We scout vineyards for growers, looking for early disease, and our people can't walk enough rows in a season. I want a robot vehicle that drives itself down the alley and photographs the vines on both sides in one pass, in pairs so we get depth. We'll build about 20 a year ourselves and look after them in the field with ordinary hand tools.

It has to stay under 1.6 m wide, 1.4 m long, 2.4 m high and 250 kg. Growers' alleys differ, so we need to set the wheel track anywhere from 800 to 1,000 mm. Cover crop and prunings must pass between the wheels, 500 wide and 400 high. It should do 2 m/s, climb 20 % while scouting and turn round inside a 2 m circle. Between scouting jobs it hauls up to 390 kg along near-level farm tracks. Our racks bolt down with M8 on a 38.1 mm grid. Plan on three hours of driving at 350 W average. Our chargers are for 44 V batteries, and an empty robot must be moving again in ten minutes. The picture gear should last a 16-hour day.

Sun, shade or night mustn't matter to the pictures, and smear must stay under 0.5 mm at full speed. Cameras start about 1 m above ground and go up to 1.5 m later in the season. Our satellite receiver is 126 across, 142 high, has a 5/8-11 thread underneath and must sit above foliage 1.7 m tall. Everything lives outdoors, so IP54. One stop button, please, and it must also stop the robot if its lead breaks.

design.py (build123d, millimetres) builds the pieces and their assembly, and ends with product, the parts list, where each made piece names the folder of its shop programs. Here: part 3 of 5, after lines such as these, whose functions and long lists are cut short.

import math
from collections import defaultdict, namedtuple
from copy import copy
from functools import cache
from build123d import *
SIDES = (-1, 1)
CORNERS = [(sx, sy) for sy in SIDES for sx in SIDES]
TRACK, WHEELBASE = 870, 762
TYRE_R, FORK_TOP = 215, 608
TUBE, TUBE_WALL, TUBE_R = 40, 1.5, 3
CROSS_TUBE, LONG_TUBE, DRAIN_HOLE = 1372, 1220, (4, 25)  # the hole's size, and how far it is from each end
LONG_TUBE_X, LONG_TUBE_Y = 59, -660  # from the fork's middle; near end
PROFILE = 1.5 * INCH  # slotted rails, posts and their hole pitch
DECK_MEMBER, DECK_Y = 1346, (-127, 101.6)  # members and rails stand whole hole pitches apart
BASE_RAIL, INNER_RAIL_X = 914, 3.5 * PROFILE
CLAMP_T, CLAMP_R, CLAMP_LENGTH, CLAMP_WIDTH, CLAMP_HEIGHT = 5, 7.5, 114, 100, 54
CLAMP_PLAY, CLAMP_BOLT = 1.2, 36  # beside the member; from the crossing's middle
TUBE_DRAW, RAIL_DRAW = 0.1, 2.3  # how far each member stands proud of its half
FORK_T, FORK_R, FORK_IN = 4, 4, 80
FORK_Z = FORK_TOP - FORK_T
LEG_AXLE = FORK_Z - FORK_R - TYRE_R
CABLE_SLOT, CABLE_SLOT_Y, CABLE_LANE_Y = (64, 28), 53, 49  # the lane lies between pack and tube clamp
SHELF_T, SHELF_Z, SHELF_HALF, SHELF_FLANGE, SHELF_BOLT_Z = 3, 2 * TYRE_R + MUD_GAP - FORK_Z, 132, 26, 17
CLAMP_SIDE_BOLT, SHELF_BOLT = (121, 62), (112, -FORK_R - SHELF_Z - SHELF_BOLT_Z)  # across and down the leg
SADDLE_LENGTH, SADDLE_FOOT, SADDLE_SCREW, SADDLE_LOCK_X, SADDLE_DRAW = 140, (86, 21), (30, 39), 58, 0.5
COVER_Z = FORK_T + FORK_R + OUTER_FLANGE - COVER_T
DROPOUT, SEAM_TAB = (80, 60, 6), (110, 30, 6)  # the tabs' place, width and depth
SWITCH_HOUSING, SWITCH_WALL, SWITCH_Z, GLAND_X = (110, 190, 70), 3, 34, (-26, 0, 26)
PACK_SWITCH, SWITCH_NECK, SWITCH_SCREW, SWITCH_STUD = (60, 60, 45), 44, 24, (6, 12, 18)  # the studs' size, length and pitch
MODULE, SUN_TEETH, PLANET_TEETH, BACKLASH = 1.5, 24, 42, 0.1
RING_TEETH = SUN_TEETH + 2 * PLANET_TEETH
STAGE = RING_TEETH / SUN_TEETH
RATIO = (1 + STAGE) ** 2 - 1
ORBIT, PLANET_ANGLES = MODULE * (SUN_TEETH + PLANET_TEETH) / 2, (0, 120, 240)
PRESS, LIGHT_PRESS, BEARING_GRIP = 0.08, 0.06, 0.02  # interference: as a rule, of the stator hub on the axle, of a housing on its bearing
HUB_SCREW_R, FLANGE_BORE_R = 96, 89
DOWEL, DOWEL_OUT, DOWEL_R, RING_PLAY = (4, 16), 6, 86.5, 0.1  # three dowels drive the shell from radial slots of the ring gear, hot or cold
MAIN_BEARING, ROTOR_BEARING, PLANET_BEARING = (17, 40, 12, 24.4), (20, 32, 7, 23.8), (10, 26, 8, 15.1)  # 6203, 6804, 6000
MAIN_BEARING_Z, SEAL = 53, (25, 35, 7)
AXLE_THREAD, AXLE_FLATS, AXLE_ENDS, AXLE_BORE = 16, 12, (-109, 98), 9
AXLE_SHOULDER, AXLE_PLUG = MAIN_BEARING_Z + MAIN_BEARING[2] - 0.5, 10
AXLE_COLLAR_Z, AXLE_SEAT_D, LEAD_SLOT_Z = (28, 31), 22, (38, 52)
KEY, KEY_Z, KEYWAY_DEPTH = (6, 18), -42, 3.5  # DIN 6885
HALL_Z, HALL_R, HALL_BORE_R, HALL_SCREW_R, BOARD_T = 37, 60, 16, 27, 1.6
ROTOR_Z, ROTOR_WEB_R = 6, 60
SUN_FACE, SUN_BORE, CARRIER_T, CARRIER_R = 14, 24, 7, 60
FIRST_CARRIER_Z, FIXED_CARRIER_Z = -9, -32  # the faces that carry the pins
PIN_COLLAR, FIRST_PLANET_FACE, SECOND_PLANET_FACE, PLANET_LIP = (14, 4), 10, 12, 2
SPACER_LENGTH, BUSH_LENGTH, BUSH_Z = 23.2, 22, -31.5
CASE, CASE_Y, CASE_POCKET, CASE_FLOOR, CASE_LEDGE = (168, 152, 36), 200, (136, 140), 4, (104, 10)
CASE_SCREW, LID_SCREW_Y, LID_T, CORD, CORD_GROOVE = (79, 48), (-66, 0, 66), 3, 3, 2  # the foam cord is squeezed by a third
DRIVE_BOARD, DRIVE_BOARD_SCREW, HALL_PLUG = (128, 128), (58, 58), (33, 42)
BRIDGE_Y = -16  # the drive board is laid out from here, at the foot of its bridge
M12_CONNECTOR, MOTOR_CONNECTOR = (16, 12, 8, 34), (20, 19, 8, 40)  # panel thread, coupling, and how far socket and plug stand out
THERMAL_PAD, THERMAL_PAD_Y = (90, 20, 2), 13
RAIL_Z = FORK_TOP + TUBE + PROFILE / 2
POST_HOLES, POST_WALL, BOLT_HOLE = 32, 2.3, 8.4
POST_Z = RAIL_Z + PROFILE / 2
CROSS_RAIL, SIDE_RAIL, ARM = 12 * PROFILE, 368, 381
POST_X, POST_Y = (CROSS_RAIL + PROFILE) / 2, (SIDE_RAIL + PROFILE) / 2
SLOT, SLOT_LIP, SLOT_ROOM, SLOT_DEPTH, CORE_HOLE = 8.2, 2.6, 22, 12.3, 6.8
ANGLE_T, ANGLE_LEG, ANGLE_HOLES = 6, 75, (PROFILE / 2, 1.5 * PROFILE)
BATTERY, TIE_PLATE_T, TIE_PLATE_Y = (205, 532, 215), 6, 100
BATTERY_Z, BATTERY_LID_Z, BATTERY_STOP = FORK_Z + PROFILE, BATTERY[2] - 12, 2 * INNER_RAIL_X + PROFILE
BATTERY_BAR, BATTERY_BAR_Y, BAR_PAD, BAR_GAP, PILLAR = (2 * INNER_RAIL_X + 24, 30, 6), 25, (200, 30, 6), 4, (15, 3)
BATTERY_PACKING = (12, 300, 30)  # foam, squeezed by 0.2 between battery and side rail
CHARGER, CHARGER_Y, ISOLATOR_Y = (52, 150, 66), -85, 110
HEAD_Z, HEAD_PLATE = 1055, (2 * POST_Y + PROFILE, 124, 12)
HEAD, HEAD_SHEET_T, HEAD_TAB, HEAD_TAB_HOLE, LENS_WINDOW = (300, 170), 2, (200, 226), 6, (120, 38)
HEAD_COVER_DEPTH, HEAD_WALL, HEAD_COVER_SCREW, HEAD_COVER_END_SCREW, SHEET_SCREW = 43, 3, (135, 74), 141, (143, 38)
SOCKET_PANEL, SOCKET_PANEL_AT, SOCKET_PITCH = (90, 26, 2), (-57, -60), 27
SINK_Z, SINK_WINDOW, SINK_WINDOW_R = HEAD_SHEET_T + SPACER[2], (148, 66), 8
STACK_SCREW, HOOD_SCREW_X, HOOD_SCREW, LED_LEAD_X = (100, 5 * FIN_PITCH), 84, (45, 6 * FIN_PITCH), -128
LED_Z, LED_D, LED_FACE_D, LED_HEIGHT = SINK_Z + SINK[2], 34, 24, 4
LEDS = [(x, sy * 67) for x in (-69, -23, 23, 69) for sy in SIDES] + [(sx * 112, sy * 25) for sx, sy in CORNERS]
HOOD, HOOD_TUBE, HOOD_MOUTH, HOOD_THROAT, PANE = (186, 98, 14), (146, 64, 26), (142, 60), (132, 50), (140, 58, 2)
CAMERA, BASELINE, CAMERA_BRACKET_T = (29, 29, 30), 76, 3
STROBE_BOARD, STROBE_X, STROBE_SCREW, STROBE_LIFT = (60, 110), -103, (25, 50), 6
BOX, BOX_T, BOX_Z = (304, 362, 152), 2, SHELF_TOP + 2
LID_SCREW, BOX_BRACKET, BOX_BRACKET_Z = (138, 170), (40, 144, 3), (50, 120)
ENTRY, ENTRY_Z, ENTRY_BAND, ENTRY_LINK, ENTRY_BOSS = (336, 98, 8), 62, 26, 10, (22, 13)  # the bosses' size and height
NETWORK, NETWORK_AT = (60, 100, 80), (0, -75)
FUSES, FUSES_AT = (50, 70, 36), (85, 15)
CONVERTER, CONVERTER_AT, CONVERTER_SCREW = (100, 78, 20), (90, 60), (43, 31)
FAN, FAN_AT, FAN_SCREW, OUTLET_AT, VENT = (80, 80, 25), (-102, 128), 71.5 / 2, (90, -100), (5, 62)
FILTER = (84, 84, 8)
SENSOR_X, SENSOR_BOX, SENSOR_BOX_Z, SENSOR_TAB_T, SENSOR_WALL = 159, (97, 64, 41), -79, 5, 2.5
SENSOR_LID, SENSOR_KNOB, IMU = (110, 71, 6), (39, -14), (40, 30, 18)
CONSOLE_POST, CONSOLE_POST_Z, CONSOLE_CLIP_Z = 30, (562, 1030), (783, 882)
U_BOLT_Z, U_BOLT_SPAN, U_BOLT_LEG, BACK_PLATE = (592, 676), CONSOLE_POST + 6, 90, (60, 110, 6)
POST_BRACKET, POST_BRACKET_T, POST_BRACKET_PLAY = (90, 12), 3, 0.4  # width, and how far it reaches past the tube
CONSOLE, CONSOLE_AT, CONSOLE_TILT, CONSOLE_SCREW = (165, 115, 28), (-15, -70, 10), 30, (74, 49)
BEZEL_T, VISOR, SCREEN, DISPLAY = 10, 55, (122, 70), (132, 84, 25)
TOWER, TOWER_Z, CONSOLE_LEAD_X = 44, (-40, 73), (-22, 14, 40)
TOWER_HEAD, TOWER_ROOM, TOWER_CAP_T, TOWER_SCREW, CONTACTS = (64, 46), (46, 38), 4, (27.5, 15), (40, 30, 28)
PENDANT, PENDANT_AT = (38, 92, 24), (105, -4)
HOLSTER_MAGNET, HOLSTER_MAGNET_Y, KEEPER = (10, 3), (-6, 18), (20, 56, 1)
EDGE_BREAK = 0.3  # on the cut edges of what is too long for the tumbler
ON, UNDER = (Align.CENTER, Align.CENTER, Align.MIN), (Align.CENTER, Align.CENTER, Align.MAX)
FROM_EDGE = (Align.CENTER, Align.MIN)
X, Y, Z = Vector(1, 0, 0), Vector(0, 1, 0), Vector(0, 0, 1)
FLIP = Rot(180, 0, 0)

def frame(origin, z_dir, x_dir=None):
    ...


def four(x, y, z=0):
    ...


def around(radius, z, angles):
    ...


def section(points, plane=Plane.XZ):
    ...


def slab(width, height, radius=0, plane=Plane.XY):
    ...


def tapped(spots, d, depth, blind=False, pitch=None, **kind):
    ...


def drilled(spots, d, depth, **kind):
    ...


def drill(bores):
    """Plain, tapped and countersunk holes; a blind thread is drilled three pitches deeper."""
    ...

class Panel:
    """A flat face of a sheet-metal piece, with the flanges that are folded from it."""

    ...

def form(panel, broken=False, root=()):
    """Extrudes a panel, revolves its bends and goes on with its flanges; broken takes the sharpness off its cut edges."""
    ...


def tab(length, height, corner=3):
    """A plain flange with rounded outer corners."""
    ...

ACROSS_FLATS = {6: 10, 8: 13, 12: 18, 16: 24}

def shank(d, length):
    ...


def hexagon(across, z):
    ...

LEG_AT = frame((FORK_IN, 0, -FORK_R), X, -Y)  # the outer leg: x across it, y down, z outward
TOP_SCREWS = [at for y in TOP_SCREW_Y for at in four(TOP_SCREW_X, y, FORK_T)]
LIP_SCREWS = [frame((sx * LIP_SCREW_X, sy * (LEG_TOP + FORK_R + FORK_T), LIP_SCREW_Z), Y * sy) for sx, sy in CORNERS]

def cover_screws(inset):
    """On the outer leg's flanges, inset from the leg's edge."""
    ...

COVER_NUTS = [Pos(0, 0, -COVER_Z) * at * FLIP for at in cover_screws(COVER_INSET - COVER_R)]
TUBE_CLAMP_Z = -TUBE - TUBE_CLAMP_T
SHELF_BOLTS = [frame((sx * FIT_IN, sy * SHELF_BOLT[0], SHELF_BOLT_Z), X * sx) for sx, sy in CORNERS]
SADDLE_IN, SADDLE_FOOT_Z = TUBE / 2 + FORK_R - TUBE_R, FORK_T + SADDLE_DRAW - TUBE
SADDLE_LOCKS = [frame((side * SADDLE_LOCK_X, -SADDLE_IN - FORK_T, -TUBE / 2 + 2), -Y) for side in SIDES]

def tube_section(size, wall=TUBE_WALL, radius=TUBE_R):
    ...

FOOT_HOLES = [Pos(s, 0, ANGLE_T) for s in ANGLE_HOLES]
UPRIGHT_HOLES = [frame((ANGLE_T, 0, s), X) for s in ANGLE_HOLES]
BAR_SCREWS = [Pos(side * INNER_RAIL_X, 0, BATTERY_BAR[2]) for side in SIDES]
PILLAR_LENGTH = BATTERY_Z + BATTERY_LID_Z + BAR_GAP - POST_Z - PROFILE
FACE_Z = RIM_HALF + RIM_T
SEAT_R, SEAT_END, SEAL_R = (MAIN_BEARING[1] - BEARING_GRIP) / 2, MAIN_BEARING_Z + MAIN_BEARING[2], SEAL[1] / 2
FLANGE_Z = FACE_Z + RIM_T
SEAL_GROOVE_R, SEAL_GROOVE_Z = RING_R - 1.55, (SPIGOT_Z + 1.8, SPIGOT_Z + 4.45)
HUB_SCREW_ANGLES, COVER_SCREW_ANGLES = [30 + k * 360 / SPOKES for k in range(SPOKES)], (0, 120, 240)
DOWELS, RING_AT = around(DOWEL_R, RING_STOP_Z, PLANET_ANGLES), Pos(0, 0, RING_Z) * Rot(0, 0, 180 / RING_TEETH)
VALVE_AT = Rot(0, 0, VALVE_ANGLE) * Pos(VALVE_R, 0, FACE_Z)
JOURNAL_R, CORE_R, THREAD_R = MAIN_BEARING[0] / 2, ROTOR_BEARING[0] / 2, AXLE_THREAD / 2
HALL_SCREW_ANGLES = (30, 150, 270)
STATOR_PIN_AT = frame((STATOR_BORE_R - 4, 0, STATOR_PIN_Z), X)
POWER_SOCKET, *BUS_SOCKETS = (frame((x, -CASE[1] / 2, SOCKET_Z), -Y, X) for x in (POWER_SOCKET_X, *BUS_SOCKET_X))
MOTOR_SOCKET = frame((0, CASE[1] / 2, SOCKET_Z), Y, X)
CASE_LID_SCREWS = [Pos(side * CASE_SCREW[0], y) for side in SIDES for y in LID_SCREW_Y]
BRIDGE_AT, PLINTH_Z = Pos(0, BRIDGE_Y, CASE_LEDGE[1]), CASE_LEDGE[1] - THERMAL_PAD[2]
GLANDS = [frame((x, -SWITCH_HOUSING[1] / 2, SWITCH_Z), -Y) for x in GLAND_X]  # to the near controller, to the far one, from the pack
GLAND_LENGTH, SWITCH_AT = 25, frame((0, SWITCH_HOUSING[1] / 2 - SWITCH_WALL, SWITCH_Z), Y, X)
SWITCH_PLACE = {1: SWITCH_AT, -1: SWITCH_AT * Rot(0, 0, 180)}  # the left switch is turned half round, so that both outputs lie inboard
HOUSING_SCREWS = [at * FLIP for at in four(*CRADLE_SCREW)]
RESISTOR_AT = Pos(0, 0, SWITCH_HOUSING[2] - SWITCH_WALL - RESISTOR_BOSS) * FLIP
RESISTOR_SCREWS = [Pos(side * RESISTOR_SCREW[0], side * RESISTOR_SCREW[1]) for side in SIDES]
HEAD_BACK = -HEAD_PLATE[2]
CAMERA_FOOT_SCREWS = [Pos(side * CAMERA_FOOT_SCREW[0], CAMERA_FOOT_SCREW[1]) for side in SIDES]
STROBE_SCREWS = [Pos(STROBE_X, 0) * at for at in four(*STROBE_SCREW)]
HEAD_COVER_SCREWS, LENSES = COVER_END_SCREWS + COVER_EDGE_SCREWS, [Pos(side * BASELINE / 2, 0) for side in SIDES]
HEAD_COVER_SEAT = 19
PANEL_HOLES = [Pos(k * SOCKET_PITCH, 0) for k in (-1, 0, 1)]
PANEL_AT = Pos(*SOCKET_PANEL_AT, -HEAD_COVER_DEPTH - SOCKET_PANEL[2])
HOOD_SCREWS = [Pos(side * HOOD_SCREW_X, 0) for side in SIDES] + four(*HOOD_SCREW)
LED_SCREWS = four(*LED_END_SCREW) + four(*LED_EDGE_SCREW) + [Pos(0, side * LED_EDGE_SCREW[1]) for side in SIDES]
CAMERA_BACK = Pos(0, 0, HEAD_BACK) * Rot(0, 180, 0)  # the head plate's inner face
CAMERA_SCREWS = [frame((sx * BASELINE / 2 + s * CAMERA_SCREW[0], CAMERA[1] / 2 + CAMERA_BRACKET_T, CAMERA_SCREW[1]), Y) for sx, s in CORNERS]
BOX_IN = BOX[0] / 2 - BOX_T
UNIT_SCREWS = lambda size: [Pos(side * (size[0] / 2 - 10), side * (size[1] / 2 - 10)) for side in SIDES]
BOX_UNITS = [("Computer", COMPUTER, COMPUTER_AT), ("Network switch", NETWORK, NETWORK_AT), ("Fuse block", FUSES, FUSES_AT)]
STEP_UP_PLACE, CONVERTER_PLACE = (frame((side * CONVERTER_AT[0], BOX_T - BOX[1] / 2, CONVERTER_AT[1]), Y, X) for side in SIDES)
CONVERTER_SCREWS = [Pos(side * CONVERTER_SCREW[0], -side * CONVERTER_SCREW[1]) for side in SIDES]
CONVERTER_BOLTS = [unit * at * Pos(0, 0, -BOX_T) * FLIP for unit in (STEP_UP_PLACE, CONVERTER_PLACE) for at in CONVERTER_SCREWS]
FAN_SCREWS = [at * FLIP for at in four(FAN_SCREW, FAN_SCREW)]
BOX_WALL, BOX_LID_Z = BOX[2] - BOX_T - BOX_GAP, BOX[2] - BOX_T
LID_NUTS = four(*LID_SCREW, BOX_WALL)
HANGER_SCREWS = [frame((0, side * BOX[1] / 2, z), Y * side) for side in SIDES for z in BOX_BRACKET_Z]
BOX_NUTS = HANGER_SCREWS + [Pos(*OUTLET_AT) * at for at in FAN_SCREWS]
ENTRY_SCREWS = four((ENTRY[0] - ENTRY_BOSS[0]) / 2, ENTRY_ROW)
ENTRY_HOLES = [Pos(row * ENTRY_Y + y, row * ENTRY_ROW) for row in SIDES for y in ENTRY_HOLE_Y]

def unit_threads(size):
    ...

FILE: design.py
def make_network_switch():
    with BuildPart() as switch:
        extrude(slab(*NETWORK[:2], 3), NETWORK[2])
        with Locations(*[(sx * NETWORK[0] / 2, y, 50) for sx in SIDES for y in (-36, -12, 12, 36)]):
            Box(4, 14, 12, mode=Mode.SUBTRACT)
        drill(unit_threads(NETWORK))
    return switch.part


def make_fuse_block():
    with BuildPart() as block:
        extrude(slab(*FUSES[:2], 4), FUSES[2] - 10)
        with GridLocations(22, 20, 2, 3):
            Box(19, 5, FUSES[2], align=ON)
        drill(unit_threads(FUSES))
    return block.part


CONVERTER_THREADS = tapped([at * FLIP for at in CONVERTER_SCREWS], 4, 8)


def make_converter():
    with BuildPart() as converter:
        extrude(slab(*CONVERTER[:2], 3), CONVERTER[2])
        with Locations((0, 0, CONVERTER[2])), GridLocations(9, 0, 8, 1):
            Box(5, CONVERTER[1], 6, align=UNDER, mode=Mode.SUBTRACT)
        drill(CONVERTER_THREADS)
    return converter.part


FAN_THREADS = tapped(FAN_SCREWS, 4, 8)


def make_fan():
    with BuildPart() as fan:
        extrude(slab(*FAN[:2], 4), FAN[2])
        Hole(FAN[0] / 2 - 2)
        Cylinder(16, FAN[2], align=ON)
        with Locations((0, 0, FAN[2])), PolarLocations(27, 4, 45):
            Box(24, 3, 3, align=UNDER)
        with Locations((0, 0, 11)), PolarLocations(26, 7):
            Box(22, 22, 1, rotation=(40, 0, 0))
        drill(FAN_THREADS)
    return fan.part


# ================================================================ payload supply
TERMINAL_HEIGHT = 22
BATTERY_POSTS = [Pos(60, y, BATTERY[2]) for y in (105, 155)]  # plus and minus
BATTERY_THREADS = tapped(BATTERY_POSTS, 8, 12)


def make_payload_battery():
    width, length, height = BATTERY
    with BuildPart() as battery:
        extrude(slab(width, length, 5), BATTERY_LID_Z)
        with Locations(*[(x, side * length / 2, 10) for x in (-60, -20, 20, 60) for side in SIDES]):
            Box(28, 6, height - 64, align=ON, mode=Mode.SUBTRACT)
        extrude(slab(width + 4, length + 4, 6, Plane.XY.offset(height - 42)), 30)
        with Locations(*[(0, side * (length / 2 + 7), height - 32) for side in SIDES]):
            Box(110, 12, 16)
        with Locations(*BATTERY_POSTS):
            Cylinder(9, height - BATTERY_LID_Z, align=UNDER)
        drill(BATTERY_THREADS)
    return battery.part

def terminal_post(body):
    with BuildPart() as post:
        revolve(section([(0, 0), *shank(8, 10)]), Axis.Z)
        extrude(body, TERMINAL_HEIGHT - 6)
        extrude(hexagon(ACROSS_FLATS[8], 0), TERMINAL_HEIGHT)
    return post.part


def make_terminal_fuse():
    """Its bolt holds the cube fuse and the cable lugs, under an insulating cap."""
    return terminal_post(slab(24, 24, 3))


def make_terminal_bolt():
    return terminal_post(slab(24, 24, 11))


CHARGER_FEET = [Pos(0, side * (CHARGER[1] / 2 - 12), ANGLE_T) for side in SIDES]


def make_charger():
    with BuildPart() as charger:
        extrude(slab(PROFILE, CHARGER[1], 5), ANGLE_T)
        with Locations(((CHARGER[0] - PROFILE) / 2, 0, 0)):
            Box(CHARGER[0], CHARGER[1] - 48, CHARGER[2], align=ON)
        chamfer(charger.edges().group_by(Axis.Z)[-1], 5)
        drill(drilled(CHARGER_FEET, BOLT_HOLE, ANGLE_T))
    return charger.part


ISOLATOR_FEET = [Pos(0, side * 38, ANGLE_T) for side in SIDES]
ISOLATOR_HEIGHT = 54


def make_isolator():
    with BuildPart() as switch:
        extrude(slab(PROFILE, 98, 5), ANGLE_T)
        extrude(slab(PROFILE, 50, 5), ISOLATOR_HEIGHT)
        with Locations(frame((PROFILE / 2, 0, 30), X, Y)):
            Cylinder(19, 14, align=ON)
            Box(36, 9, 28, align=ON)
        drill(drilled(ISOLATOR_FEET, BOLT_HOLE, ANGLE_T))
    return switch.part


# ================================================================ sensor box: origin at its screw on the rail's face
SENSOR_Y, SENSOR_TOP = -SENSOR_TAB_T - SENSOR_BOX[1] / 2, SENSOR_BOX_Z + SENSOR_BOX[2]
SENSOR_KNOBS = [Pos(side * SENSOR_KNOB[0], SENSOR_KNOB[1], SENSOR_TOP) for side in SIDES]
IMU_AT = Pos(0, SENSOR_Y - 6, SENSOR_BOX_Z + 9)
IMU_SCREWS = [Pos(side * (IMU[0] / 2 + 5), 0, 3) for side in SIDES]
SENSOR_LEAD = (-24, SENSOR_BOX_Z + 20)


SLEEVE_D = 15  # a steel sleeve takes the screw's preload, and the screw's flange reaches over it onto the tab
SENSOR_KEY = (7, 2, SLOT - 0.4)  # one on each side of the slot nut; they keep the tab square to the rail
SENSOR_DRAIN_D, SENSOR_DRAIN_X = 3, 42


def make_sensor_box():
    width, depth, height = SENSOR_BOX
    level = lambda z, y=SENSOR_Y: Plane(origin=(0, y, z))
    with BuildPart() as box:
        extrude(slab(width, depth, 3, level(SENSOR_BOX_Z)), height)
        extrude(slab(width - 2 * SENSOR_WALL, depth - 2 * SENSOR_WALL, 1.5, level(SENSOR_BOX_Z + SENSOR_WALL)), height, mode=Mode.SUBTRACT)
        with Locations((0, 0, SENSOR_BOX_Z - 30)):
            Box(PROFILE, SENSOR_TAB_T, 48 - SENSOR_BOX_Z, align=(Align.CENTER, Align.MAX, Align.MIN))
        with Locations(*[(side * (PROFILE - SENSOR_KEY[0]) / 2, SENSOR_KEY[1] / 2, 0) for side in SIDES]):
            Box(*SENSOR_KEY)
        chamfer(box.edges().filter_by(Axis.X).group_by(Axis.Y)[-1], 0.5)
        loft([slab(62, 44, plane=level(SENSOR_BOX_Z, -SENSOR_TAB_T - 22)), slab(PROFILE, 3, plane=level(SENSOR_BOX_Z - 28, -SENSOR_TAB_T - 1.5))])
        with Locations(*SENSOR_KNOBS):
            Box(15, 14, height - 1, align=UNDER)
            Cylinder(2.5, 9, align=UNDER, mode=Mode.SUBTRACT)
        with Locations(*[IMU_AT * at * Pos(0, 0, -3) for at in IMU_SCREWS]):
            Cylinder(4, 7, align=UNDER)
            Cylinder(1.15, 7.5, align=UNDER, mode=Mode.SUBTRACT)
        drill(drilled([frame((0, -SENSOR_TAB_T, 0), -Y)], SLEEVE_D, SENSOR_TAB_T) + drilled([frame((SENSOR_LEAD[0], -SENSOR_TAB_T + 1, SENSOR_LEAD[1]), Y)], 6, 5))
        drill(drilled([Pos(side * SENSOR_DRAIN_X, SENSOR_Y, SENSOR_BOX_Z + SENSOR_WALL) for side in SIDES], SENSOR_DRAIN_D, SENSOR_WALL))
    return box.part


def make_sensor_lid():
    width, depth, thick = SENSOR_LID
    with BuildPart() as lid:
        extrude(slab(width, depth, 3, Plane(origin=(0, -SENSOR_TAB_T - 0.5 - depth / 2, SENSOR_TOP - 4))), thick + 4)
        with Locations((0, SENSOR_Y, SENSOR_TOP)):
            Box(SENSOR_BOX[0] + 1, SENSOR_BOX[1] + 1, 4, align=UNDER, mode=Mode.SUBTRACT)
        with Locations(*SENSOR_KNOBS):
            Hole(2.3)
    return lid.part


def make_thumb_screw():
    with BuildPart() as screw:
        revolve(section([(0, 13), (10, 13, 1), (10, 7), (4.5, 6), (4.5, 0), *shank(4, 12)]), Axis.Z)
    return screw.part


def make_imu():
    with BuildPart() as imu:
        extrude(slab(IMU[0] + 20, 12, 4), 3)
        extrude(slab(*IMU[:2], 3), IMU[2])
        drill(drilled(IMU_SCREWS, 3.3, 3))
    return imu.part


# ================================================================ console: origin on top of its post
CONSOLE_PLACE = Pos(*CONSOLE_AT) * Rot(90 - CONSOLE_TILT, 0, 0)  # the joint between shell and hood, z toward the driver
CONSOLE_WALL, CONSOLE_PIN_Z = 3, -22
DISPLAY_SCREWS = [Pos(side * 52, -20) for side in SIDES]
POST_LENGTH = CONSOLE_POST_Z[1] - CONSOLE_POST_Z[0]
CLIP_SCREWS = [frame((0, -CONSOLE_POST / 2, z - CONSOLE_POST_Z[1]), -Y, X) for z in CONSOLE_CLIP_Z]
CONSOLE_POST_HOLES = drilled(CLIP_SCREWS + [frame((CONSOLE_POST / 2, 0, CONSOLE_PIN_Z), X), frame((0, -CONSOLE_POST / 2, 623 - CONSOLE_POST_Z[1]), -Y)], 6.6, CONSOLE_POST)


def make_console_post():
    with BuildPart() as post:
        extrude(tube_section(CONSOLE_POST), -POST_LENGTH)
        chamfer(post.edges().filter_by(Plane.XY), EDGE_BREAK)
        drill(CONSOLE_POST_HOLES)
    return post.part


def back_plate_sheet():
    with BuildSketch() as plate:
        RectangleRounded(*BACK_PLATE[:2], 6)
        with Locations(*four(U_BOLT_SPAN / 2, (U_BOLT_Z[1] - U_BOLT_Z[0]) / 2)):
            Circle(3.5, mode=Mode.SUBTRACT)
    return Panel(plate.sketch, BACK_PLATE[2])


def make_back_plate():
    with BuildPart() as plate:
        form(back_plate_sheet())
    return plate.part


def post_bracket_sheet():
    """A channel that hugs the cross tube from behind; the notches in its flanges keep the post upright."""
    (width, reach), thick, play = POST_BRACKET, POST_BRACKET_T, POST_BRACKET_PLAY
    half, flat = (TUBE + play) / 2 - thick, TUBE - thick
    with BuildSketch() as flange:
        add(tab(width, flat + reach, 6))
        with Locations((0, flat - 1)):
            Rectangle(CONSOLE_POST + play, 2 * reach, align=FROM_EDGE, mode=Mode.SUBTRACT)
    bracket = Panel(slab(width, 2 * half), thick, thick)
    for side in SIDES:
        bracket.fold((-side * width / 2, side * half), (side * width / 2, side * half), -90, flange.sketch)
    return bracket


def make_post_bracket():
    with BuildPart() as bracket:
        form(post_bracket_sheet())
    return bracket.part


TOWER_CAP_Z, HOLSTER = TOWER_Z[1] - TOWER_CAP_T, CONSOLE_PLACE * Pos(*PENDANT_AT, -CONSOLE[2])
HOLSTER_MAGNETS = [HOLSTER * Pos(0, y, CONSOLE_WALL - HOLSTER_MAGNET[1]) for y in HOLSTER_MAGNET_Y]
BUTTON_KEY = (3, 13)  # width, and how far from the axis it reaches


def make_console_shell():
    """The tilted back of the display, the tower for post and stop button, and the holster of the hand control."""
    width, height, depth = CONSOLE
    level = lambda z: Plane(CONSOLE_PLACE * Pos(0, 0, z))
    with BuildPart() as shell:
        extrude(slab(width, height, 14, level(-depth)), depth)
        extrude(slab(TOWER, TOWER, 5, Plane.XY.offset(TOWER_Z[0])), 4 - TOWER_Z[0])
        extrude(slab(*TOWER_HEAD, 5, Plane.XY.offset(4)), TOWER_CAP_Z - 4)
        extrude(section([(-18, TOWER_Z[0] + 2), (-18, 45), (-62, TOWER_Z[0] + 2)], Plane.YZ), 9, both=True)
        with Locations(HOLSTER * Pos(-6, -10, 0)):
            Box(PENDANT[0] + 19, PENDANT[1] - 14, CONSOLE_WALL, align=ON)
        with Locations(HOLSTER * Pos(0, -PENDANT[1] / 2 + 8, 0)):
            Box(PENDANT[0] + 7, 22, PENDANT[2] + 1 + 2 * CONSOLE_WALL, align=ON)
        with Locations(HOLSTER * Pos(0, 0, CONSOLE_WALL)):
            Box(PENDANT[0] + 1, PENDANT[1], PENDANT[2] + 1, align=ON, mode=Mode.SUBTRACT)
            Box(18, PENDANT[1] + 20, 2 * PENDANT[2], align=ON, mode=Mode.SUBTRACT)
        with Locations(*HOLSTER_MAGNETS):
            Cylinder(HOLSTER_MAGNET[0] / 2 + 3, 4)
            Cylinder(HOLSTER_MAGNET[0] / 2 + 0.15, HOLSTER_MAGNET[1], align=ON, mode=Mode.SUBTRACT)
        extrude(slab(width - 2 * CONSOLE_WALL, height - 2 * CONSOLE_WALL, 11, level(CONSOLE_WALL - depth)), depth, mode=Mode.SUBTRACT)
        with Locations(*[CONSOLE_PLACE * at for at in four(*CONSOLE_SCREW)]):
            Cylinder(6, depth - 1, align=UNDER)
            Cylinder(1.7, depth, align=UNDER, mode=Mode.SUBTRACT)
            with Locations((0, 0, -6)):
                Cylinder(3.5, depth, align=UNDER, mode=Mode.SUBTRACT)
        extrude(slab(CONSOLE_POST + 0.5, CONSOLE_POST + 0.5, TUBE_R), TOWER_Z[0], mode=Mode.SUBTRACT)
        extrude(slab(*TOWER_ROOM, 3, Plane.XY.offset(8)), TOWER_CAP_Z, mode=Mode.SUBTRACT)
        drill(drilled(four(*TOWER_SCREW, TOWER_CAP_Z), 2.3, 11) + drilled([frame((TOWER / 2, 0, CONSOLE_PIN_Z), X)], 6.6, TOWER)
              + drilled([frame((0, 0, 18), Y)], 8, 46)
              + drilled([CONSOLE_PLACE * at * Pos(0, 0, CONSOLE_WALL - depth) for at in DISPLAY_SCREWS], 4.5, CONSOLE_WALL)
              + drilled([CONSOLE_PLACE * frame((x, -height / 2, -depth / 2), -Y) for x in CONSOLE_LEAD_X], 7, CONSOLE_WALL + 1))
    return shell.part


def make_tower_cap():
    """The stop button is nutted into it on the bench; the notch keeps the button from turning (IEC 60947-5-1, 22.3)."""
    with BuildPart() as cap:
        with BuildSketch():
            RectangleRounded(*TOWER_HEAD, 5)
            Circle(11.2, mode=Mode.SUBTRACT)
            Rectangle(BUTTON_KEY[0] + 0.4, BUTTON_KEY[1] + 0.2, align=FROM_EDGE, mode=Mode.SUBTRACT)
            with Locations(*four(*TOWER_SCREW)):
                Circle(1.7, mode=Mode.SUBTRACT)
        extrude(amount=TOWER_CAP_T)
    return cap.part


def make_console_hood():
    """Bezel and sun visor; the visor's sides run out toward the bottom."""
    width, height, _ = CONSOLE
    with BuildPart() as hood:
        extrude(slab(width, height, 14), BEZEL_T + VISOR)
        extrude(slab(width - 8, height - 8, 10, Plane.XY.offset(BEZEL_T)), VISOR, mode=Mode.SUBTRACT)
        cut = [(-height, BEZEL_T + 2), (16 - height / 2, BEZEL_T + 2), (height / 2 - 30, BEZEL_T + VISOR), (-height, BEZEL_T + VISOR)]
        extrude(section(cut, Plane.YZ), width, both=True, mode=Mode.SUBTRACT)
        loft([slab(*SCREEN, 3), slab(SCREEN[0] + 10, SCREEN[1] + 10, 6, Plane.XY.offset(BEZEL_T))], mode=Mode.SUBTRACT)
        with Locations(*four(*CONSOLE_SCREW)):
            Cylinder(1.15, BEZEL_T - 2, align=ON, mode=Mode.SUBTRACT)
    return hood.part


DISPLAY_THREADS = tapped([at * FLIP for at in DISPLAY_SCREWS], 4, 8)


def make_display():
    with BuildPart() as display:
        extrude(slab(*DISPLAY[:2], 4), DISPLAY[2])
        drill(DISPLAY_THREADS)
    return display.part


def make_stop_button():
    with BuildPart() as button:
        revolve(section([(0, 30), (16, 30, 2), (16, 20), (9, 18), (9, 8), (14, 8), (14, 0), (11, 0), (11, -14), (10, -14), (10, -22), (0, -22)]), Axis.Z)
        Box(*BUTTON_KEY, 2, align=(*FROM_EDGE, Align.MAX))
    return button.part


def make_stop_contacts():
    with BuildPart() as block:
        extrude(slab(*CONTACTS[:2], 2), -CONTACTS[2])
        Cylinder(10 - PRESS / 2, 8, align=UNDER, mode=Mode.SUBTRACT)
    return block.part


def make_keeper():
    """The steel plate in the hand control's back."""
    with BuildPart() as keeper:
        extrude(slab(*KEEPER[:2], 4, Plane(origin=(0, sum(HOLSTER_MAGNET_Y) / 2, 0))), KEEPER[2])
    return keeper.part


def make_hand_control():
    width, length, depth = PENDANT
    with BuildPart() as pendant:
        extrude(slab(width, length, 6), depth)
        chamfer(pendant.edges().group_by(Axis.Z)[-1], 2)
        with Locations((0, 32, depth)):
            Cylinder(8, 7, align=ON)
        with Locations((0, -4, depth)), PolarLocations(10, 4):
            Box(9, 9, 1.5, align=ON, rotation=(0, 0, 45))
        with Locations((0, -4, depth)), GridLocations(22, 38, 2, 2):
            Cylinder(3, 1.5, align=ON)
        with Locations(frame((0, -length / 2, depth / 2), -Y)):
            Cylinder(7.5, 18, align=ON)
        add(make_keeper(), mode=Mode.SUBTRACT)
    return pendant.part


# ================================================================ putting it together
HERE = Location()
places, halves, bodies, groups = defaultdict(list), defaultdict(list), defaultdict(list, frame=[]), defaultdict(int)
joins, joints, couples, drives, tyres = [], [], [], [], []


def rounded(vector):
    return [round(v, 4) + 0.0 for v in vector]


def point(at, *xyz):
    return (at * Pos(*xyz)).position


def turned(at, way):
    return point(at, *way) - at.position


def place(piece, at, body="frame"):
    places[piece].append(at)
    bodies[body].append(name := f"{piece}-{len(places[piece])}")
    return name


def latest(piece, count):
    return [f"{piece}-{len(places[piece]) - k}" for k in range(count)]


class Group:
    """What is built aside as one: it places copies in its own frame and notes each step."""

    def __init__(self, name, at=HERE, body="frame"):
        groups[name] += 1
        self.name, self.at, self.body, self.steps = f"{name} {groups[name]}", at, body, []

    def within(self, at):
        """The same steps, with places and ways given in another frame."""
        view = copy(self)
        view.at = at
        return view

    def route(self, way, travel):
        """A list in place of travel goes on from the first move with further ones."""
        way = turned(self.at, way)
        return {"path": [rounded(way * travel[0]), *map(rounded, travel[1:])]} if isinstance(travel, list) else {"from": rounded(way), "travel": travel}

    def step(self, names, way, travel):
        self.steps.append({"put": names} | (self.route(way, travel) if self.steps else {}))

    def fit(self, piece, spot=HERE, way=Z, travel=80, join=()):
        name = place(piece, self.at * spot, self.body)
        self.step([name], way, travel)
        joins.extend([[name, *join]] if join else [])
        return name

    def each(self, piece, spots, travel=30, join=(), sense=1):
        """Screws, nuts and caps, each coming along its own axis."""
        by_way = defaultdict(list)
        for spot in spots:
            by_way[tuple(rounded(turned(spot, Z * sense)))].append(name := place(piece, self.at * spot, self.body))
            joins.extend([[name, *join]] if join else [])
        for way, names in by_way.items():
            self.step(names, way, travel)

    def take(self, group, way=Z, travel=200):
        first = not self.steps
        self.steps.append({"group": group.name, "steps": group.steps})
        self.steps.append({"put": [f"@{group.name}"]} | ({} if first else self.route(way, travel)))

    def clinched(self, piece, spot, d, nuts, way=Z, travel=80):
        """A sheet that comes with its self-clinching nuts pressed in."""
        sheet = Group(piece.lower(), self.at * spot)
        name = sheet.fit(piece)
        sheet.each(f"Clinch nut M{d}", nuts, 12, (name, "press"))
        self.take(sheet, way, travel)
        return name

    def bearing(self, kind, spot, way, housing, shaft, shaft_body):
        inner, outer = place(f"{kind} inner ring", self.at * spot, shaft_body), place(f"{kind} outer ring", self.at * spot, self.body)
        self.step([inner, outer], way, 140)
        joins.extend([[outer, housing, "press"], [inner, shaft, "press"]])


def behind(spots, thick):
    """The same places on the far side of a sheet or stack."""
    return [at * Pos(0, 0, -thick) * FLIP for at in spots]


def hinge(name, on, at):
    joints.append({"name": name, "type": "hinge", "on": on, "moves": name, "at": rounded(at.position), "axis": rounded(turned(at, Z))})


def planets(carrier, disc, piece, z, name):
    """Three pins in a carrier, each with its planet on a ball bearing."""
    made = []
    for k, spot in enumerate(around(ORBIT, z, PLANET_ANGLES), 1):
        pin = carrier.fit("Planet pin", spot, join=(disc, "press"))
        wheel = Group("planet", carrier.at * spot, f"{name} {k}")
        made.append((wheel.body, wheel.fit(piece, Pos(0, 0, PIN_COLLAR[1] - PLANET_LIP) * Rot(0, 0, 180 / PLANET_TEETH))))
        wheel.bearing("Planet bearing", Pos(0, 0, PIN_COLLAR[1]), Z, made[-1][1], pin, carrier.body)
        carrier.take(wheel, Z, 40)
        hinge(wheel.body, carrier.body, wheel.at)
    return made


def hub_motor(name, at, tyre_spot):
    wheel, hub = f"{name} wheel", Group("hub motor", at)
    axle = hub.fit("Axle")
    hub.fit("Axle plug", Pos(0, 0, AXLE_ENDS[1] - AXLE_PLUG), join=(axle, "press"))

    stator = Group("stator", at)
    stator_hub = stator.fit("Stator hub", join=(axle, "press"))
    stator.each("Stator pin", [STATOR_PIN_AT], join=(stator_hub, "press"))
    windings = stator.fit("Stator", way=-Z, join=(stator_hub, "press"))
    stator.fit("Hall board", Pos(0, 0, HALL_Z + BOARD_T) * FLIP)
    stator.each("Pan screw M3x6", around(HALL_SCREW_R, HALL_Z + BOARD_T, HALL_SCREW_ANGLES))
    hub.take(stator, Z, 110)

    rotor = Group("rotor", at, f"{name} rotor")
    rotor_hub = rotor.fit("Rotor hub")
    for k in (1, 2):
        rotor.bearing("Rotor bearing", Pos(0, 0, AXLE_COLLAR_Z[0] - k * ROTOR_BEARING[2]), -Z, rotor_hub, axle, "frame")
    first_sun = rotor.fit("Sun gear", Pos(0, 0, ROTOR_Z), -Z, join=(rotor_hub, "press"))
    magnets = rotor.fit("Magnet ring", join=(rotor_hub, "press"))
    hub.take(rotor, -Z, 150)
    hub.fit("Axle spacer", Pos(0, 0, AXLE_COLLAR_Z[0] - 2 * ROTOR_BEARING[2] - SPACER_LENGTH), -Z, 130, (axle, "press"))
    hinge(rotor.body, "frame", at)

    floating = Group("first stage", at, f"{name} carrier")
    disc = floating.fit("Floating carrier", Pos(0, 0, FIRST_CARRIER_Z))
    second_sun = floating.fit("Sun gear", Pos(0, 0, FIRST_CARRIER_Z - CARRIER_T), -Z, join=(disc, "press"))
    floating.fit("Carrier bush", Pos(0, 0, BUSH_Z), -Z, join=(second_sun, "press"))  # sized with a mandrel afterwards
    hinge(floating.body, "frame", at)
    first = planets(floating, disc, "First planet", FIRST_CARRIER_Z, f"{name} first planet")
    hub.take(floating, -Z, 120)

    hub.each("Key", [frame((0, side * (CORE_R - KEYWAY_DEPTH), KEY_Z), Y * side, Z) for side in SIDES])
    fixed = Group("second stage", at)
    disc = fixed.fit("Fixed carrier", Pos(0, 0, FIXED_CARRIER_Z), join=(axle, "press"))
    second = planets(fixed, disc, "Second planet", FIXED_CARRIER_Z, f"{name} second planet")
    hub.take(fixed, -Z, 100)

    drum = Group("shell", at, wheel)
    shell = drum.fit("Hub shell")
    drum.each("Dowel", [at * Pos(0, 0, -DOWEL_OUT) for at in DOWELS], 60, (shell, "press"), -1)
    ring = drum.fit("Ring gear", RING_AT, -Z)
    drum.each("Tyre valve", [VALVE_AT])
    drum.bearing("Wheel bearing", Pos(0, 0, MAIN_BEARING_Z), -Z, shell, axle, "frame")
    drum.fit("Lip seal", Pos(0, 0, SEAT_END + 0.5), join=(shell, "press"))
    hub.take(drum, Z, 160)  # both stages get 40 g of lithium PAO grease, NLGI 2, which acetal bears
    lid = Group("hub cover", at * FLIP, wheel)
    cover = lid.fit("Hub cover")
    lid.bearing("Wheel bearing", Pos(0, 0, MAIN_BEARING_Z), -Z, cover, axle, "frame")
    lid.fit("Lip seal", Pos(0, 0, SEAT_END + 0.5), join=(cover, "press"))
    lid.fit("Hub O ring", Pos(0, 0, sum(SEAL_GROOVE_Z) / 2), -Z)
    hub.take(lid, -Z, 90)
    hub.each("Torque collar", [HERE, FLIP], 60)
    hub.body = wheel
    hub.each("Countersunk screw M4x16", [FLIP * spot for spot in around(HUB_SCREW_R, FACE_Z, COVER_SCREW_ANGLES)])
    tyre = hub.fit("Tyre", tyre_spot, -Z, 170, (shell, "press"))
    hub.fit("Rim flange", FLIP, -Z)
    hub.each("Cap screw M5x20", [FLIP * spot for spot in around(HUB_SCREW_R, FLANGE_Z, HUB_SCREW_ANGLES)])
    hinge(wheel, "frame", at)

    mesh = RING_TEETH / PLANET_TEETH
    couples.extend({"follows": joint, "drive": wheel, "ratio": mesh, "between": [gear, ring]} for joint, gear in second)
    couples.append({"follows": floating.body, "drive": second[0][0], "ratio": -PLANET_TEETH / SUN_TEETH, "between": [second_sun, second[0][1]]})
    couples.extend({"follows": joint, "drive": wheel, "ratio": (1 + STAGE) * mesh, "between": [gear, ring], "planet": True} for joint, gear in first)
    couples.append({"follows": rotor.body, "drive": first[0][0], "ratio": -RATIO / (1 + STAGE) / mesh, "between": [first_sun, first[0][1]], "planet": True})
    drives.append({"joint": wheel, "by": [windings, magnets], "rated": 40, "peak": 140, "speed": 690})
    tyres.append([wheel, tyre])
    return hub


def controller(at):
    box = Group("motor controller", at)
    case = box.fit("Controller case")
    box.fit("Thermal pad", Pos(0, BRIDGE_Y + THERMAL_PAD_Y, PLINTH_Z), join=(case, "glue"))
    box.fit("Drive board", BRIDGE_AT)
    box.each("Pan screw M3x6", four(*DRIVE_BOARD_SCREW, CASE_LEDGE[1] + BOARD_T), 40)
    box.each("Power socket", [POWER_SOCKET])
    box.each("Signal socket", BUS_SOCKETS)
    box.each("Motor socket", [MOTOR_SOCKET])
    box.fit("Lid cord", Pos(0, 0, CASE[2] - CORD_GROOVE / 2))
    box.fit("Controller lid", Pos(0, 0, CASE[2]))
    box.each("Button screw M4x12", [spot * Pos(0, 0, CASE[2] + LID_T) for spot in CASE_LID_SCREWS])
    return box


def main_switch(at, sx):
    """It is wired before it goes onto its shelf."""
    unit = Group("main switch", at)
    housing = unit.fit("Switch housing")
    unit.each("Insert M5", HOUSING_SCREWS, join=(housing, "press"))
    unit.fit("Pack switch", SWITCH_PLACE[sx], -Y, [30, Z * -80])
    unit.each("Button screw M4x8", [SWITCH_AT * spot for spot in four(SWITCH_SCREW, SWITCH_SCREW, SWITCH_WALL)])
    unit.fit("Precharge resistor", RESISTOR_AT, -Z)
    unit.each("Tapping screw 2.9x9.5", [RESISTOR_AT * spot * Pos(0, 0, 3) for spot in RESISTOR_SCREWS], 70)
    unit.each("Gland", GLANDS)
    unit.each("Panel nut", behind(GLANDS, SWITCH_WALL), 15)
    unit.fit("Housing tape", way=-Z, join=(housing, "glue"))
    return unit


def module_at(sx, sy):
    return Pos(sx * TRACK / 2, sy * WHEELBASE / 2, FORK_Z) * Rot(0, 0, 90 - 90 * sx)


def hub_at(sx, sy):
    return module_at(sx, sy) * Pos(0, 0, TYRE_R - FORK_Z) * Rot(0, 90, 0)


def case_at(sx, sy):
    return module_at(sx, sy) * LEG_AT * Pos(0, CASE_Y, FORK_T)


def both_legs(x, y):
    return [turn * LEG_AT * Pos(side * x, y, FORK_T) for turn in (HERE, Rot(0, 0, 180)) for side in SIDES]


def plugged(sockets, connector):
    return [at * Pos(0, 0, connector[2]) for at in sockets]


def wheel_module(sx, sy):
    """The fork is welded on a dummy axle with two collars, which sets the legs' width and lines the dropouts up."""
    at = module_at(sx, sy)
    module, fork = Group("wheel module", at), Group("fork", at)
    top = fork.fit("Fork")
    outer_leg = fork.fit("Outer leg", LEG_AT, -Z, join=(top, "weld"))  # MIG butt seam, ground flush
    for turn, holder in ((0, outer_leg), (180, top)):
        fork.fit("Dropout", Rot(0, 0, turn) * LEG_AT * Pos(0, 0, -DROPOUT[2]), -Z, join=(holder, "weld"))  # 3 mm fillet on three sides
    fork.each("Nut bar", [Pos(0, side * SADDLE_SCREW[1]) for side in SIDES], 20, (top, "weld"), -1)  # 3 mm fillet along both long sides
    module.take(fork)

    shelf = Group("shelf", Pos(at.position) * Pos(0, 0, SHELF_Z))
    shelf.each("Clinch nut M6", behind(SHELF_BOLTS, SHELF_T), join=(shelf.fit("Shelf"), "press"))
    if sy < 0:
        shelf.fit("Pack cradle", Pos(0, 0, SHELF_T))
    else:
        shelf.take(main_switch(shelf.at * Pos(0, 0, SHELF_T), sx))
    shelf.each("Button screw M5x8" if sy < 0 else "Button screw M5x10", HOUSING_SCREWS)
    module.take(shelf, Y * sx * sy, 400)
    module.each("Cap screw M6x12", both_legs(*SHELF_BOLT))

    module.fit("Slot grommet", LEG_AT * Pos(0, CABLE_SLOT_Y, FORK_T), X, 20, (outer_leg, "press"))
    module.take(controller(case_at(sx, sy)), X, 80)
    case = module.within(case_at(sx, sy))
    case.each("Cap screw M4x40", four(*CASE_SCREW, CASE[2]), 50)
    name = f"{'near' if sy < 0 else 'far'} {'left' if sx < 0 else 'right'}"
    module.take(hub_motor(name, hub_at(sx, sy), HERE if sx > 0 else FLIP), -Z, 260)
    lead_end, gear_end = (Rot(0, 0, turn) * LEG_AT * Pos(0, LEG_AXLE, FORK_T) for turn in (0, 180))
    module.each("Washer M16", [lead_end, gear_end])
    module.each("Lock nut M16", [gear_end * Pos(0, 0, 3)])  # both nuts at 50 N m
    module.each("Thin nut M16", [lead_end * Pos(0, 0, 3)])  # it leaves the lead room to bend, and is threaded over it before the plug is crimped on
    case.each("Motor plug", plugged([MOTOR_SOCKET], MOTOR_CONNECTOR), 15)
    case.each("Power plug", plugged([POWER_SOCKET], M12_CONNECTOR), 15)
    case.each("Signal plug", plugged(BUS_SOCKETS, M12_CONNECTOR), 15)
    return module


def clamp_fork(side, sx, sy):
    """With the tubes in, both clamps come in low through the fork's outer mouth and are drawn up."""
    module = side.within(module_at(sx, sy))
    for turn in (90 + 90 * sx * sy, 90 - 90 * sx * sy):
        module.fit("Tube clamp", Rot(0, 0, turn) * Pos(0, 0, TUBE_CLAMP_Z), -Z, [16, Y * sy * 480])
    module.each("Countersunk screw M8x50", TOP_SCREWS, 60)
    module.each("Cap screw M8x12, thread lock", both_legs(*CLAMP_SIDE_BOLT))  # at 15 N m
    module.each("Button screw M5x10", LIP_SCREWS)


def side_covers(robot):
    """They go on once the cables are laid."""
    for sx, sy in CORNERS:
        leg = robot.within(module_at(sx, sy) * LEG_AT)
        leg.clinched("Side cover", Pos(0, 0, COVER_Z), 4, COVER_NUTS)
        leg.each("Countersunk screw M4x10", cover_screws(-FORK_R - FORK_T))


def thread_on(group, piece, crossings, along, length):
    """Slides clamp halves onto a member from its nearer end, or onto a lengthwise tube from the end that along points to, the innermost first."""
    up, draw = (Z, RAIL_DRAW) if piece == "Upper clamp" else (-Z, TUBE_DRAW)
    for at in sorted(crossings, key=lambda at: abs(at.dot(along))):
        way = along * math.copysign(1, at.dot(along)) if piece == "Upper clamp" or along == X else along
        halves[tuple(rounded(at))].append(group.fit(piece, frame(at + up * draw, up, along.cross(Z)), way, length))


def bolt_clamps(group, crossings, tubes, rail):
    """Each pair of halves is a split housing round the two members that cross in it; it stays 2.4 open.

    Its bolts are set to 3 N m, 1.9 kN each."""
    seats = [Pos(at) * spot for at in crossings for spot in four(CLAMP_BOLT, CLAMP_BOLT, RAIL_DRAW + CLAMP_T)]
    group.each("Flange bolt M8x16", seats, 30)
    joins.extend([half, member, "clamp"] for at, tube in zip(crossings, tubes) for half, member in zip(halves[tuple(rounded(at))], (tube, rail)))


def slotted(piece, centre, along, double=(), single=()):
    """A rail with its slot nuts slid in from the nearer end, the innermost first."""
    group = Group("rail")
    name = group.fit(piece, frame(centre, along))
    offset = lambda nut: (nut[1].position - Vector(centre)).dot(along)
    for nut in sorted([("Double slot nut", at) for at in double] + [("Slot nut", at) for at in single], key=lambda nut: abs(offset(nut))):
        group.fit(*nut, along * math.copysign(1, offset(nut)), 500)
    return group, name


def foot_nut(bracket):
    return bracket * Pos(PROFILE, 0, 0)


def upright_nut(bracket):
    return bracket * frame((0, 0, PROFILE), X, Z)


def fit_brackets(group, brackets, holes=FOOT_HOLES):
    for at in brackets:
        group.fit("Angle bracket", at, turned(at, (1, 0, 1)).normalized(), 60)
    group.each("Button screw M8x16", [at * hole for at in brackets for hole in holes], 20)


def bolt_to_posts(group, brackets, heads_on_bracket):
    """A nut in a bracket's corner is held with an open-ended spanner."""
    inside, outside = UPRIGHT_HOLES, [frame((-PROFILE, 0, s), -X) for s in ANGLE_HOLES]
    heads, nuts = (inside, outside) if heads_on_bracket else (outside, inside)
    group.each("Cap screw M8x55", [at * spot for at in brackets for spot in heads], 60)
    group.each("Lock nut M8", [at * spot for at in brackets for spot in nuts], 15)


def cap_ends(group, cap, member, centre, along, length):
    group.each(cap, [frame(Vector(centre) + along * side * length / 2, along * side) for side in SIDES], join=(member, "press"))

def chassis(robot):
    inner_tubes, cross_tubes = [], []
    for sx in SIDES:
        side = Group("side")
        side.take(wheel_module(sx, -1))
        centres = [Vector(sx * (TRACK / 2 + s * LONG_TUBE_X), LONG_TUBE_Y + LONG_TUBE / 2, FORK_Z - TUBE / 2) for s in SIDES]
        tubes = [side.fit("Long tube", frame(centre, Y), Y, 500) for centre in centres]
        inner_tubes.append(tubes[0])
        clamp_fork(side, sx, -1)
        for y in DECK_Y:
            thread_on(side, "Lower clamp", [Vector(centres[0].X, y, FORK_Z)], Y, 800)
        side.take(wheel_module(sx, 1), Y, 450)
        clamp_fork(side, sx, 1)
        for tube, centre in zip(tubes, centres):
            joins.extend([jaw, tube, "clamp"] for jaw in latest("Fork", 2) + latest("Tube clamp", 4))
            cap_ends(side, "Tube cap", tube, centre, Y, LONG_TUBE)
        robot.take(side, X * sx, 300)

    rail_x = [side * x for x in (INNER_RAIL_X, POST_X) for side in SIDES]
    for sy in SIDES:
        beam, centre = Group("cross tube"), Vector(0, sy * WHEELBASE / 2, FORK_TOP + TUBE / 2)
        tube = beam.fit("Cross tube", frame(centre, X))
        cross_tubes.append(tube)
        thread_on(beam, "Lower clamp", [Vector(x, centre.Y, FORK_TOP + TUBE) for x in rail_x], X, 700)
        cap_ends(beam, "Cross tube cap", tube, centre, X, CROSS_TUBE)
        robot.take(beam)
    for sx, sy in CORNERS:
        saddle = Pos(sx * TRACK / 2, sy * WHEELBASE / 2, FORK_TOP + TUBE) * Rot(0, 0, 180 if sx == sy == 1 else 0)
        robot.fit("Saddle", saddle, join=(cross_tubes[sy > 0], "clamp"))
        robot.each("Button screw M8x16", [saddle * spot for spot in four(*SADDLE_SCREW, SADDLE_FOOT_Z)], 50)
        robot.each("Button screw M5x6", [saddle * spot * Pos(0, 0, 6 - FORK_T - SADDLE_IN + TUBE / 2) for spot in SADDLE_LOCKS])

    for y in DECK_Y:
        centre, crossings = (0, y, FORK_Z + PROFILE / 2), [Vector(side * (TRACK / 2 - LONG_TUBE_X), y, FORK_Z) for side in SIDES]
        group, member = slotted("Deck member", centre, X)
        thread_on(group, "Upper clamp", crossings, X, 400)
        cap_ends(group, "Rail cap", member, centre, X, DECK_MEMBER)
        robot.take(group)
        bolt_clamps(robot, crossings, inner_tubes, member)

    feet = {sx: [frame((sx * POST_X, sy * POST_Y - PROFILE / 2, POST_Z), Z, -Y) for sy in SIDES] for sx in SIDES}
    stops = {(sx, sy): frame((sx * INNER_RAIL_X, sy * BATTERY[1] / 2, POST_Z), Z, -Y * sy) for sx, sy in CORNERS}
    ties = {sx: [frame((sx * BATTERY_STOP / 2, sy * TIE_PLATE_Y, POST_Z), X * sx, Y) for sy in SIDES] for sx in SIDES}
    for x in rail_x:
        sx, centre, crossings = math.copysign(1, x), (x, 0, RAIL_Z), [Vector(x, sy * WHEELBASE / 2, FORK_TOP + TUBE) for sy in SIDES]
        brackets = feet[sx] if abs(x) == POST_X else [stops[sx, sy] for sy in SIDES]
        singles = [] if abs(x) == POST_X else [at * Pos(0, -sx * PROFILE / 2) for at in ties[sx]]
        group, member = slotted("Base rail", centre, Y, map(foot_nut, brackets), singles)
        fit_brackets(group, brackets)
        thread_on(group, "Upper clamp", crossings, Y, 200)
        cap_ends(group, "Rail cap", member, centre, Y, BASE_RAIL)
        robot.take(group)
        bolt_clamps(robot, crossings, cross_tubes, member)

    keeper_z = POST_Z + PROFILE / 2
    for sy in SIDES:
        screws = [stops[sx, sy] * UPRIGHT_HOLES[0] for sx in SIDES]
        nuts = [stops[sx, sy] * frame((0, 0, ANGLE_HOLES[0]), X, Y) for sx in SIDES]
        robot.take(slotted("Battery stop", (0, sy * (BATTERY[1] + PROFILE) / 2, keeper_z), X, single=nuts)[0])
        robot.each("Button screw M8x16", screws, 20)
    for sx in SIDES:
        units = [("Charger", CHARGER_AT, CHARGER_FEET), ("Isolator", ISOLATOR_AT, ISOLATOR_FEET)] if sx > 0 else []
        top_nuts = [at * foot * Pos(0, 0, -ANGLE_T) * Rot(0, 0, 90) for _, at, spots in units for foot in spots]
        top_nuts.append(frame((sx * INNER_RAIL_X, BATTERY_BAR_Y, POST_Z + PROFILE), Z, Y))
        group, member = slotted("Side rail", (sx * INNER_RAIL_X, 0, keeper_z), Y, single=[at * Pos(0, sx * PROFILE / 2) for at in ties[sx]] + top_nuts)
        group.fit("Battery packing", Pos(sx * (INNER_RAIL_X - (PROFILE + BATTERY_PACKING[0]) / 2), 0, keeper_z), -X * sx, 40, (member, "glue"))
        for piece, at, spots in units:
            group.fit(piece, at)
            group.each("Button screw M8x16", [at * foot for foot in spots])
        robot.take(group)
        robot.each("Tie plate", ties[sx])
        robot.each("Button screw M8x16", [at * Pos(0, side * PROFILE / 2, TIE_PLATE_T) for at in ties[sx] for side in SIDES], [45, Z * 140])
    robot.fit("Payload battery", BATTERY_AT, Z, 300)
    bar = Group("battery bar", BATTERY_AT * Pos(0, BATTERY_BAR_Y, BATTERY_LID_Z + BAR_GAP))
    bar.fit("Bar pad", way=-Z, join=(bar.fit("Battery bar"), "glue"))
    robot.each("Pillar", [bar.at * Pos(side * INNER_RAIL_X, 0, -PILLAR_LENGTH) for side in SIDES])
    robot.take(bar, Z, 60)
    robot.each("Cap screw M8x140", [bar.at * at for at in BAR_SCREWS], 150)
    for piece, post in zip(("Terminal fuse", "Terminal bolt"), BATTERY_POSTS):
        robot.fit(piece, BATTERY_AT * post)

    for sx, sy in CORNERS:
        robot.fit("Post", Pos(sx * POST_X, sy * POST_Y, POST_Z))
    bolt_to_posts(robot, feet[-1] + feet[1], True)


def mast_frame(z, up, singles=()):
    """Four rails with corner brackets, and the brackets that hang it on the posts."""
    corners = {(sx, sy): frame((sx * CROSS_RAIL / 2, sy * SIDE_RAIL / 2, z), -Y * sy, -X * sx) for sx, sy in CORNERS}
    hangers = {(sx, sy): frame((sx * POST_X, sy * SIDE_RAIL / 2, z + up * PROFILE / 2), Z * up, -Y * sy) for sx, sy in CORNERS}
    group = Group("mast frame")
    for sy in SIDES:
        beam, _ = slotted("Cross rail", (0, sy * POST_Y, z), X, [foot_nut(corners[sx, sy]) for sx in SIDES], [at for at in singles if at.position.Y * sy > 0])
        fit_brackets(beam, [corners[sx, sy] for sx in SIDES])
        if sy < 0:
            group.take(beam)
            for sx in SIDES:
                nuts = [upright_nut(corners[sx, s]) for s in SIDES] + [foot_nut(hangers[sx, s]) for s in SIDES]
                side, _ = slotted("Side rail", (sx * POST_X, 0, z), Y, nuts)
                fit_brackets(side, [hangers[sx, s] for s in SIDES])
                group.take(side, X * sx, 80)
        else:
            group.take(beam, Y, 120)
        group.each("Button screw M8x16", [corners[sx, sy] * hole for sx in SIDES for hole in UPRIGHT_HOLES], 20)
    return group, list(hangers.values())


def computer_box():
    box = Group("computer box", BOX_AT)
    tray = box.fit("Box tray")
    sides = [box.fit("Box side", frame((sx * BOX_IN, 0, 0), X * sx, Y * sx), X * sx, join=(tray, "weld")) for sx in SIDES]  # TIG, tight all round
    box.each("Clinch nut M4", behind(BOX_NUTS, BOX_T), join=(tray, "press"))
    for sy in SIDES:
        box.each("Clinch nut M4", behind([at for at in LID_NUTS if at.position.Y * sy > 0], BOX_T), [10, Y * -sy * 30, Z * 60], (tray, "press"))
    for sx, side in zip(SIDES, sides):
        wall = box.within(BOX_AT * frame((sx * BOX[0] / 2, 0, ENTRY_Z), X * sx, Y * sx))
        wall.each("Clinch nut M4", behind(ENTRY_SCREWS, BOX_T), join=(side, "press"))
        bands = wall.fit("Cable entry")
        wall.each("Button screw M4x12", [at * Pos(0, 0, ENTRY[2]) for at in ENTRY_SCREWS])
        wall.each("Cable grommet", [at * Pos(0, 0, ENTRY[2]) for at in ENTRY_HOLES], join=(bands, "press"))
    box.fit("Converter", CONVERTER_PLACE, Y, 40)
    box.fit("Strobe converter", STEP_UP_PLACE, Y, 40)
    box.each("Button screw M4x8", CONVERTER_BOLTS)
    box.fit("Fan", Pos(*FAN_AT, BOX_T), -Y, [15, Z * 170])
    box.each("Filter", [Pos(*at) * FLIP for at in (FAN_AT, OUTLET_AT)])
    box.each("Button screw M4x16", [Pos(*at, -FILTER[2]) * screw for at in (FAN_AT, OUTLET_AT) for screw in FAN_SCREWS])
    for piece, size, at in BOX_UNITS:
        box.fit(piece, Pos(*at, BOX_T), Z, 170)
        box.each("Button screw M4x8", [Pos(*at) * screw * FLIP for screw in UNIT_SCREWS(size)])
    lid = Group("box lid", BOX_AT * Pos(0, 0, BOX_LID_Z))
    lid.fit("Box gasket", way=-Z, join=(lid.fit("Box lid"), "glue"))
    box.each("Lid spacer", LID_NUTS)
    box.take(lid)
    box.each("Button screw M4x8", four(*LID_SCREW, BOX[2]))
    for sy, at in zip(SIDES, BOX_FEET):
        box.fit("Box bracket", BOX_AT.inverse() * at, Y * sy)
    box.each("Button screw M4x8", [at * Pos(0, 0, BOX_BRACKET[2]) for at in HANGER_SCREWS])
    return box


def sensor_box():
    group = Group("sensor box", SENSOR_AT)
    box = group.fit("Sensor box")
    group.each("Insert M4", SENSOR_KNOBS, join=(box, "press"))
    group.each("Sleeve", [frame((0, -SENSOR_TAB_T, 0), Y)], join=(box, "press"))
    group.fit("Inertial sensor", IMU_AT)
    group.each("Tapping screw 2.9x9.5", [IMU_AT * at for at in IMU_SCREWS], 50)
    group.fit("Sensor lid")
    group.each("Thumb screw", [at * Pos(0, 0, SENSOR_LID[2]) for at in SENSOR_KNOBS])
    return group


def head_at(sx):
    """Both heads are alike and have their sockets toward the far end: low on the left, high on the right."""
    return frame((sx * (POST_X + PROFILE / 2 + ARM + HEAD_PLATE[2]), 0, HEAD_Z), X * sx, -Y)


def camera_head(sx):
    head = Group("camera head", head_at(sx))
    plate = head.fit("Head plate", Pos(0, 0, HEAD_BACK))
    head.clinched("Head sheet", HERE, 4, [at * Pos(0, 0, HEAD_SHEET_T) for at in HEAD_COVER_SCREWS], Z, 40)
    head.each("Button screw M4x8", four(*SHEET_SCREW, HEAD_SHEET_T))
    head.fit("Lead bush", Pos(LED_LEAD_X, 0, HEAD_BACK), Z, 30, (plate, "press"))
    head.fit("Hood tape", Pos(0, 0, SINK_Z), join=(head.fit("Head spacer", Pos(0, 0, HEAD_SHEET_T)), "glue"))
    sink = head.fit("Heat sink", Pos(0, 0, SINK_Z))
    head.fit("Lead bush", Pos(LED_LEAD_X, 0, LED_Z - 2) * FLIP, Z, 30, (sink, "press"))
    head.each("Cap screw M4x60", [spot * FLIP for spot in four(*STACK_SCREW, HEAD_BACK)], 70)
    lamps, face = Group("LED board", head.at), LED_Z + BOARD_T
    lamps.each("LED", [Pos(*at, face) for at in LEDS], join=(lamps.fit("LED board", Pos(0, 0, LED_Z)), "solder"))  # reflowed, then varnished round their faces
    head.take(lamps, Z, 40)
    head.each("Pan screw M3x6", [at * Pos(0, 0, face) for at in LED_SCREWS])
    hood = Group("lens hood", head.at * Pos(0, 0, face))
    hood.fit("Head window", Pos(0, 0, -HOOD_TUBE[2]), -Z, join=(hood.fit("Lens hood"), "glue"))
    head.take(hood, Z, 60)
    head.each("Pan screw M3x16", [at * Pos(0, 0, face + HOOD[2] - 6) for at in HOOD_SCREWS])

    stereo = Group("stereo pair", head.at * CAMERA_BACK)
    stereo.fit("Camera bracket")
    for at in LENSES:
        stereo.fit("Camera", at, -Y)
        lens = Group("lens", stereo.at * at * FLIP)
        lens.fit("Lens seal", Pos(0, 0, 1), -Z, 30, (lens.fit("Lens"), "press"))
        stereo.take(lens, -Z, 40)
    stereo.each("Pan screw M3x6", CAMERA_SCREWS, 8)
    head.take(stereo, -Z, 60)
    head.each("Button screw M4x8", [CAMERA_BACK * at * Pos(0, 0, CAMERA_BRACKET_T) for at in CAMERA_FOOT_SCREWS], 40)
    for tape in ("Cover tape", "Well tape"):
        head.fit(tape, way=-Z, join=(plate, "glue"))
    head.each("Board spacer", [at * Pos(0, 0, HEAD_BACK) * FLIP for at in STROBE_SCREWS])
    head.fit("Strobe board", STROBE_AT, -Z)
    head.each("Pan screw M3x16", [STROBE_AT * at for at in four(*STROBE_SCREW, BOARD_T)])

    cover = Group("head cover", head.at)
    cover.fit("Head cover")
    cover.fit("Socket panel", PANEL_AT, -Z)
    socket, *vents = (PANEL_AT * at * FLIP for at in PANEL_HOLES)
    cover.each("Signal socket", [socket])
    cover.each("Vent plug", vents)
    cover.each("Panel nut", behind([socket, *vents], SOCKET_PANEL[2] + HEAD_WALL))
    head.take(cover, -Z, 80)
    head.each("Cap screw M4x25", [at * Pos(0, 0, -HEAD_COVER_SEAT) * FLIP for at in HEAD_COVER_SCREWS], 60)
    head.each("Signal plug", plugged([socket], M12_CONNECTOR), 15)
    return head
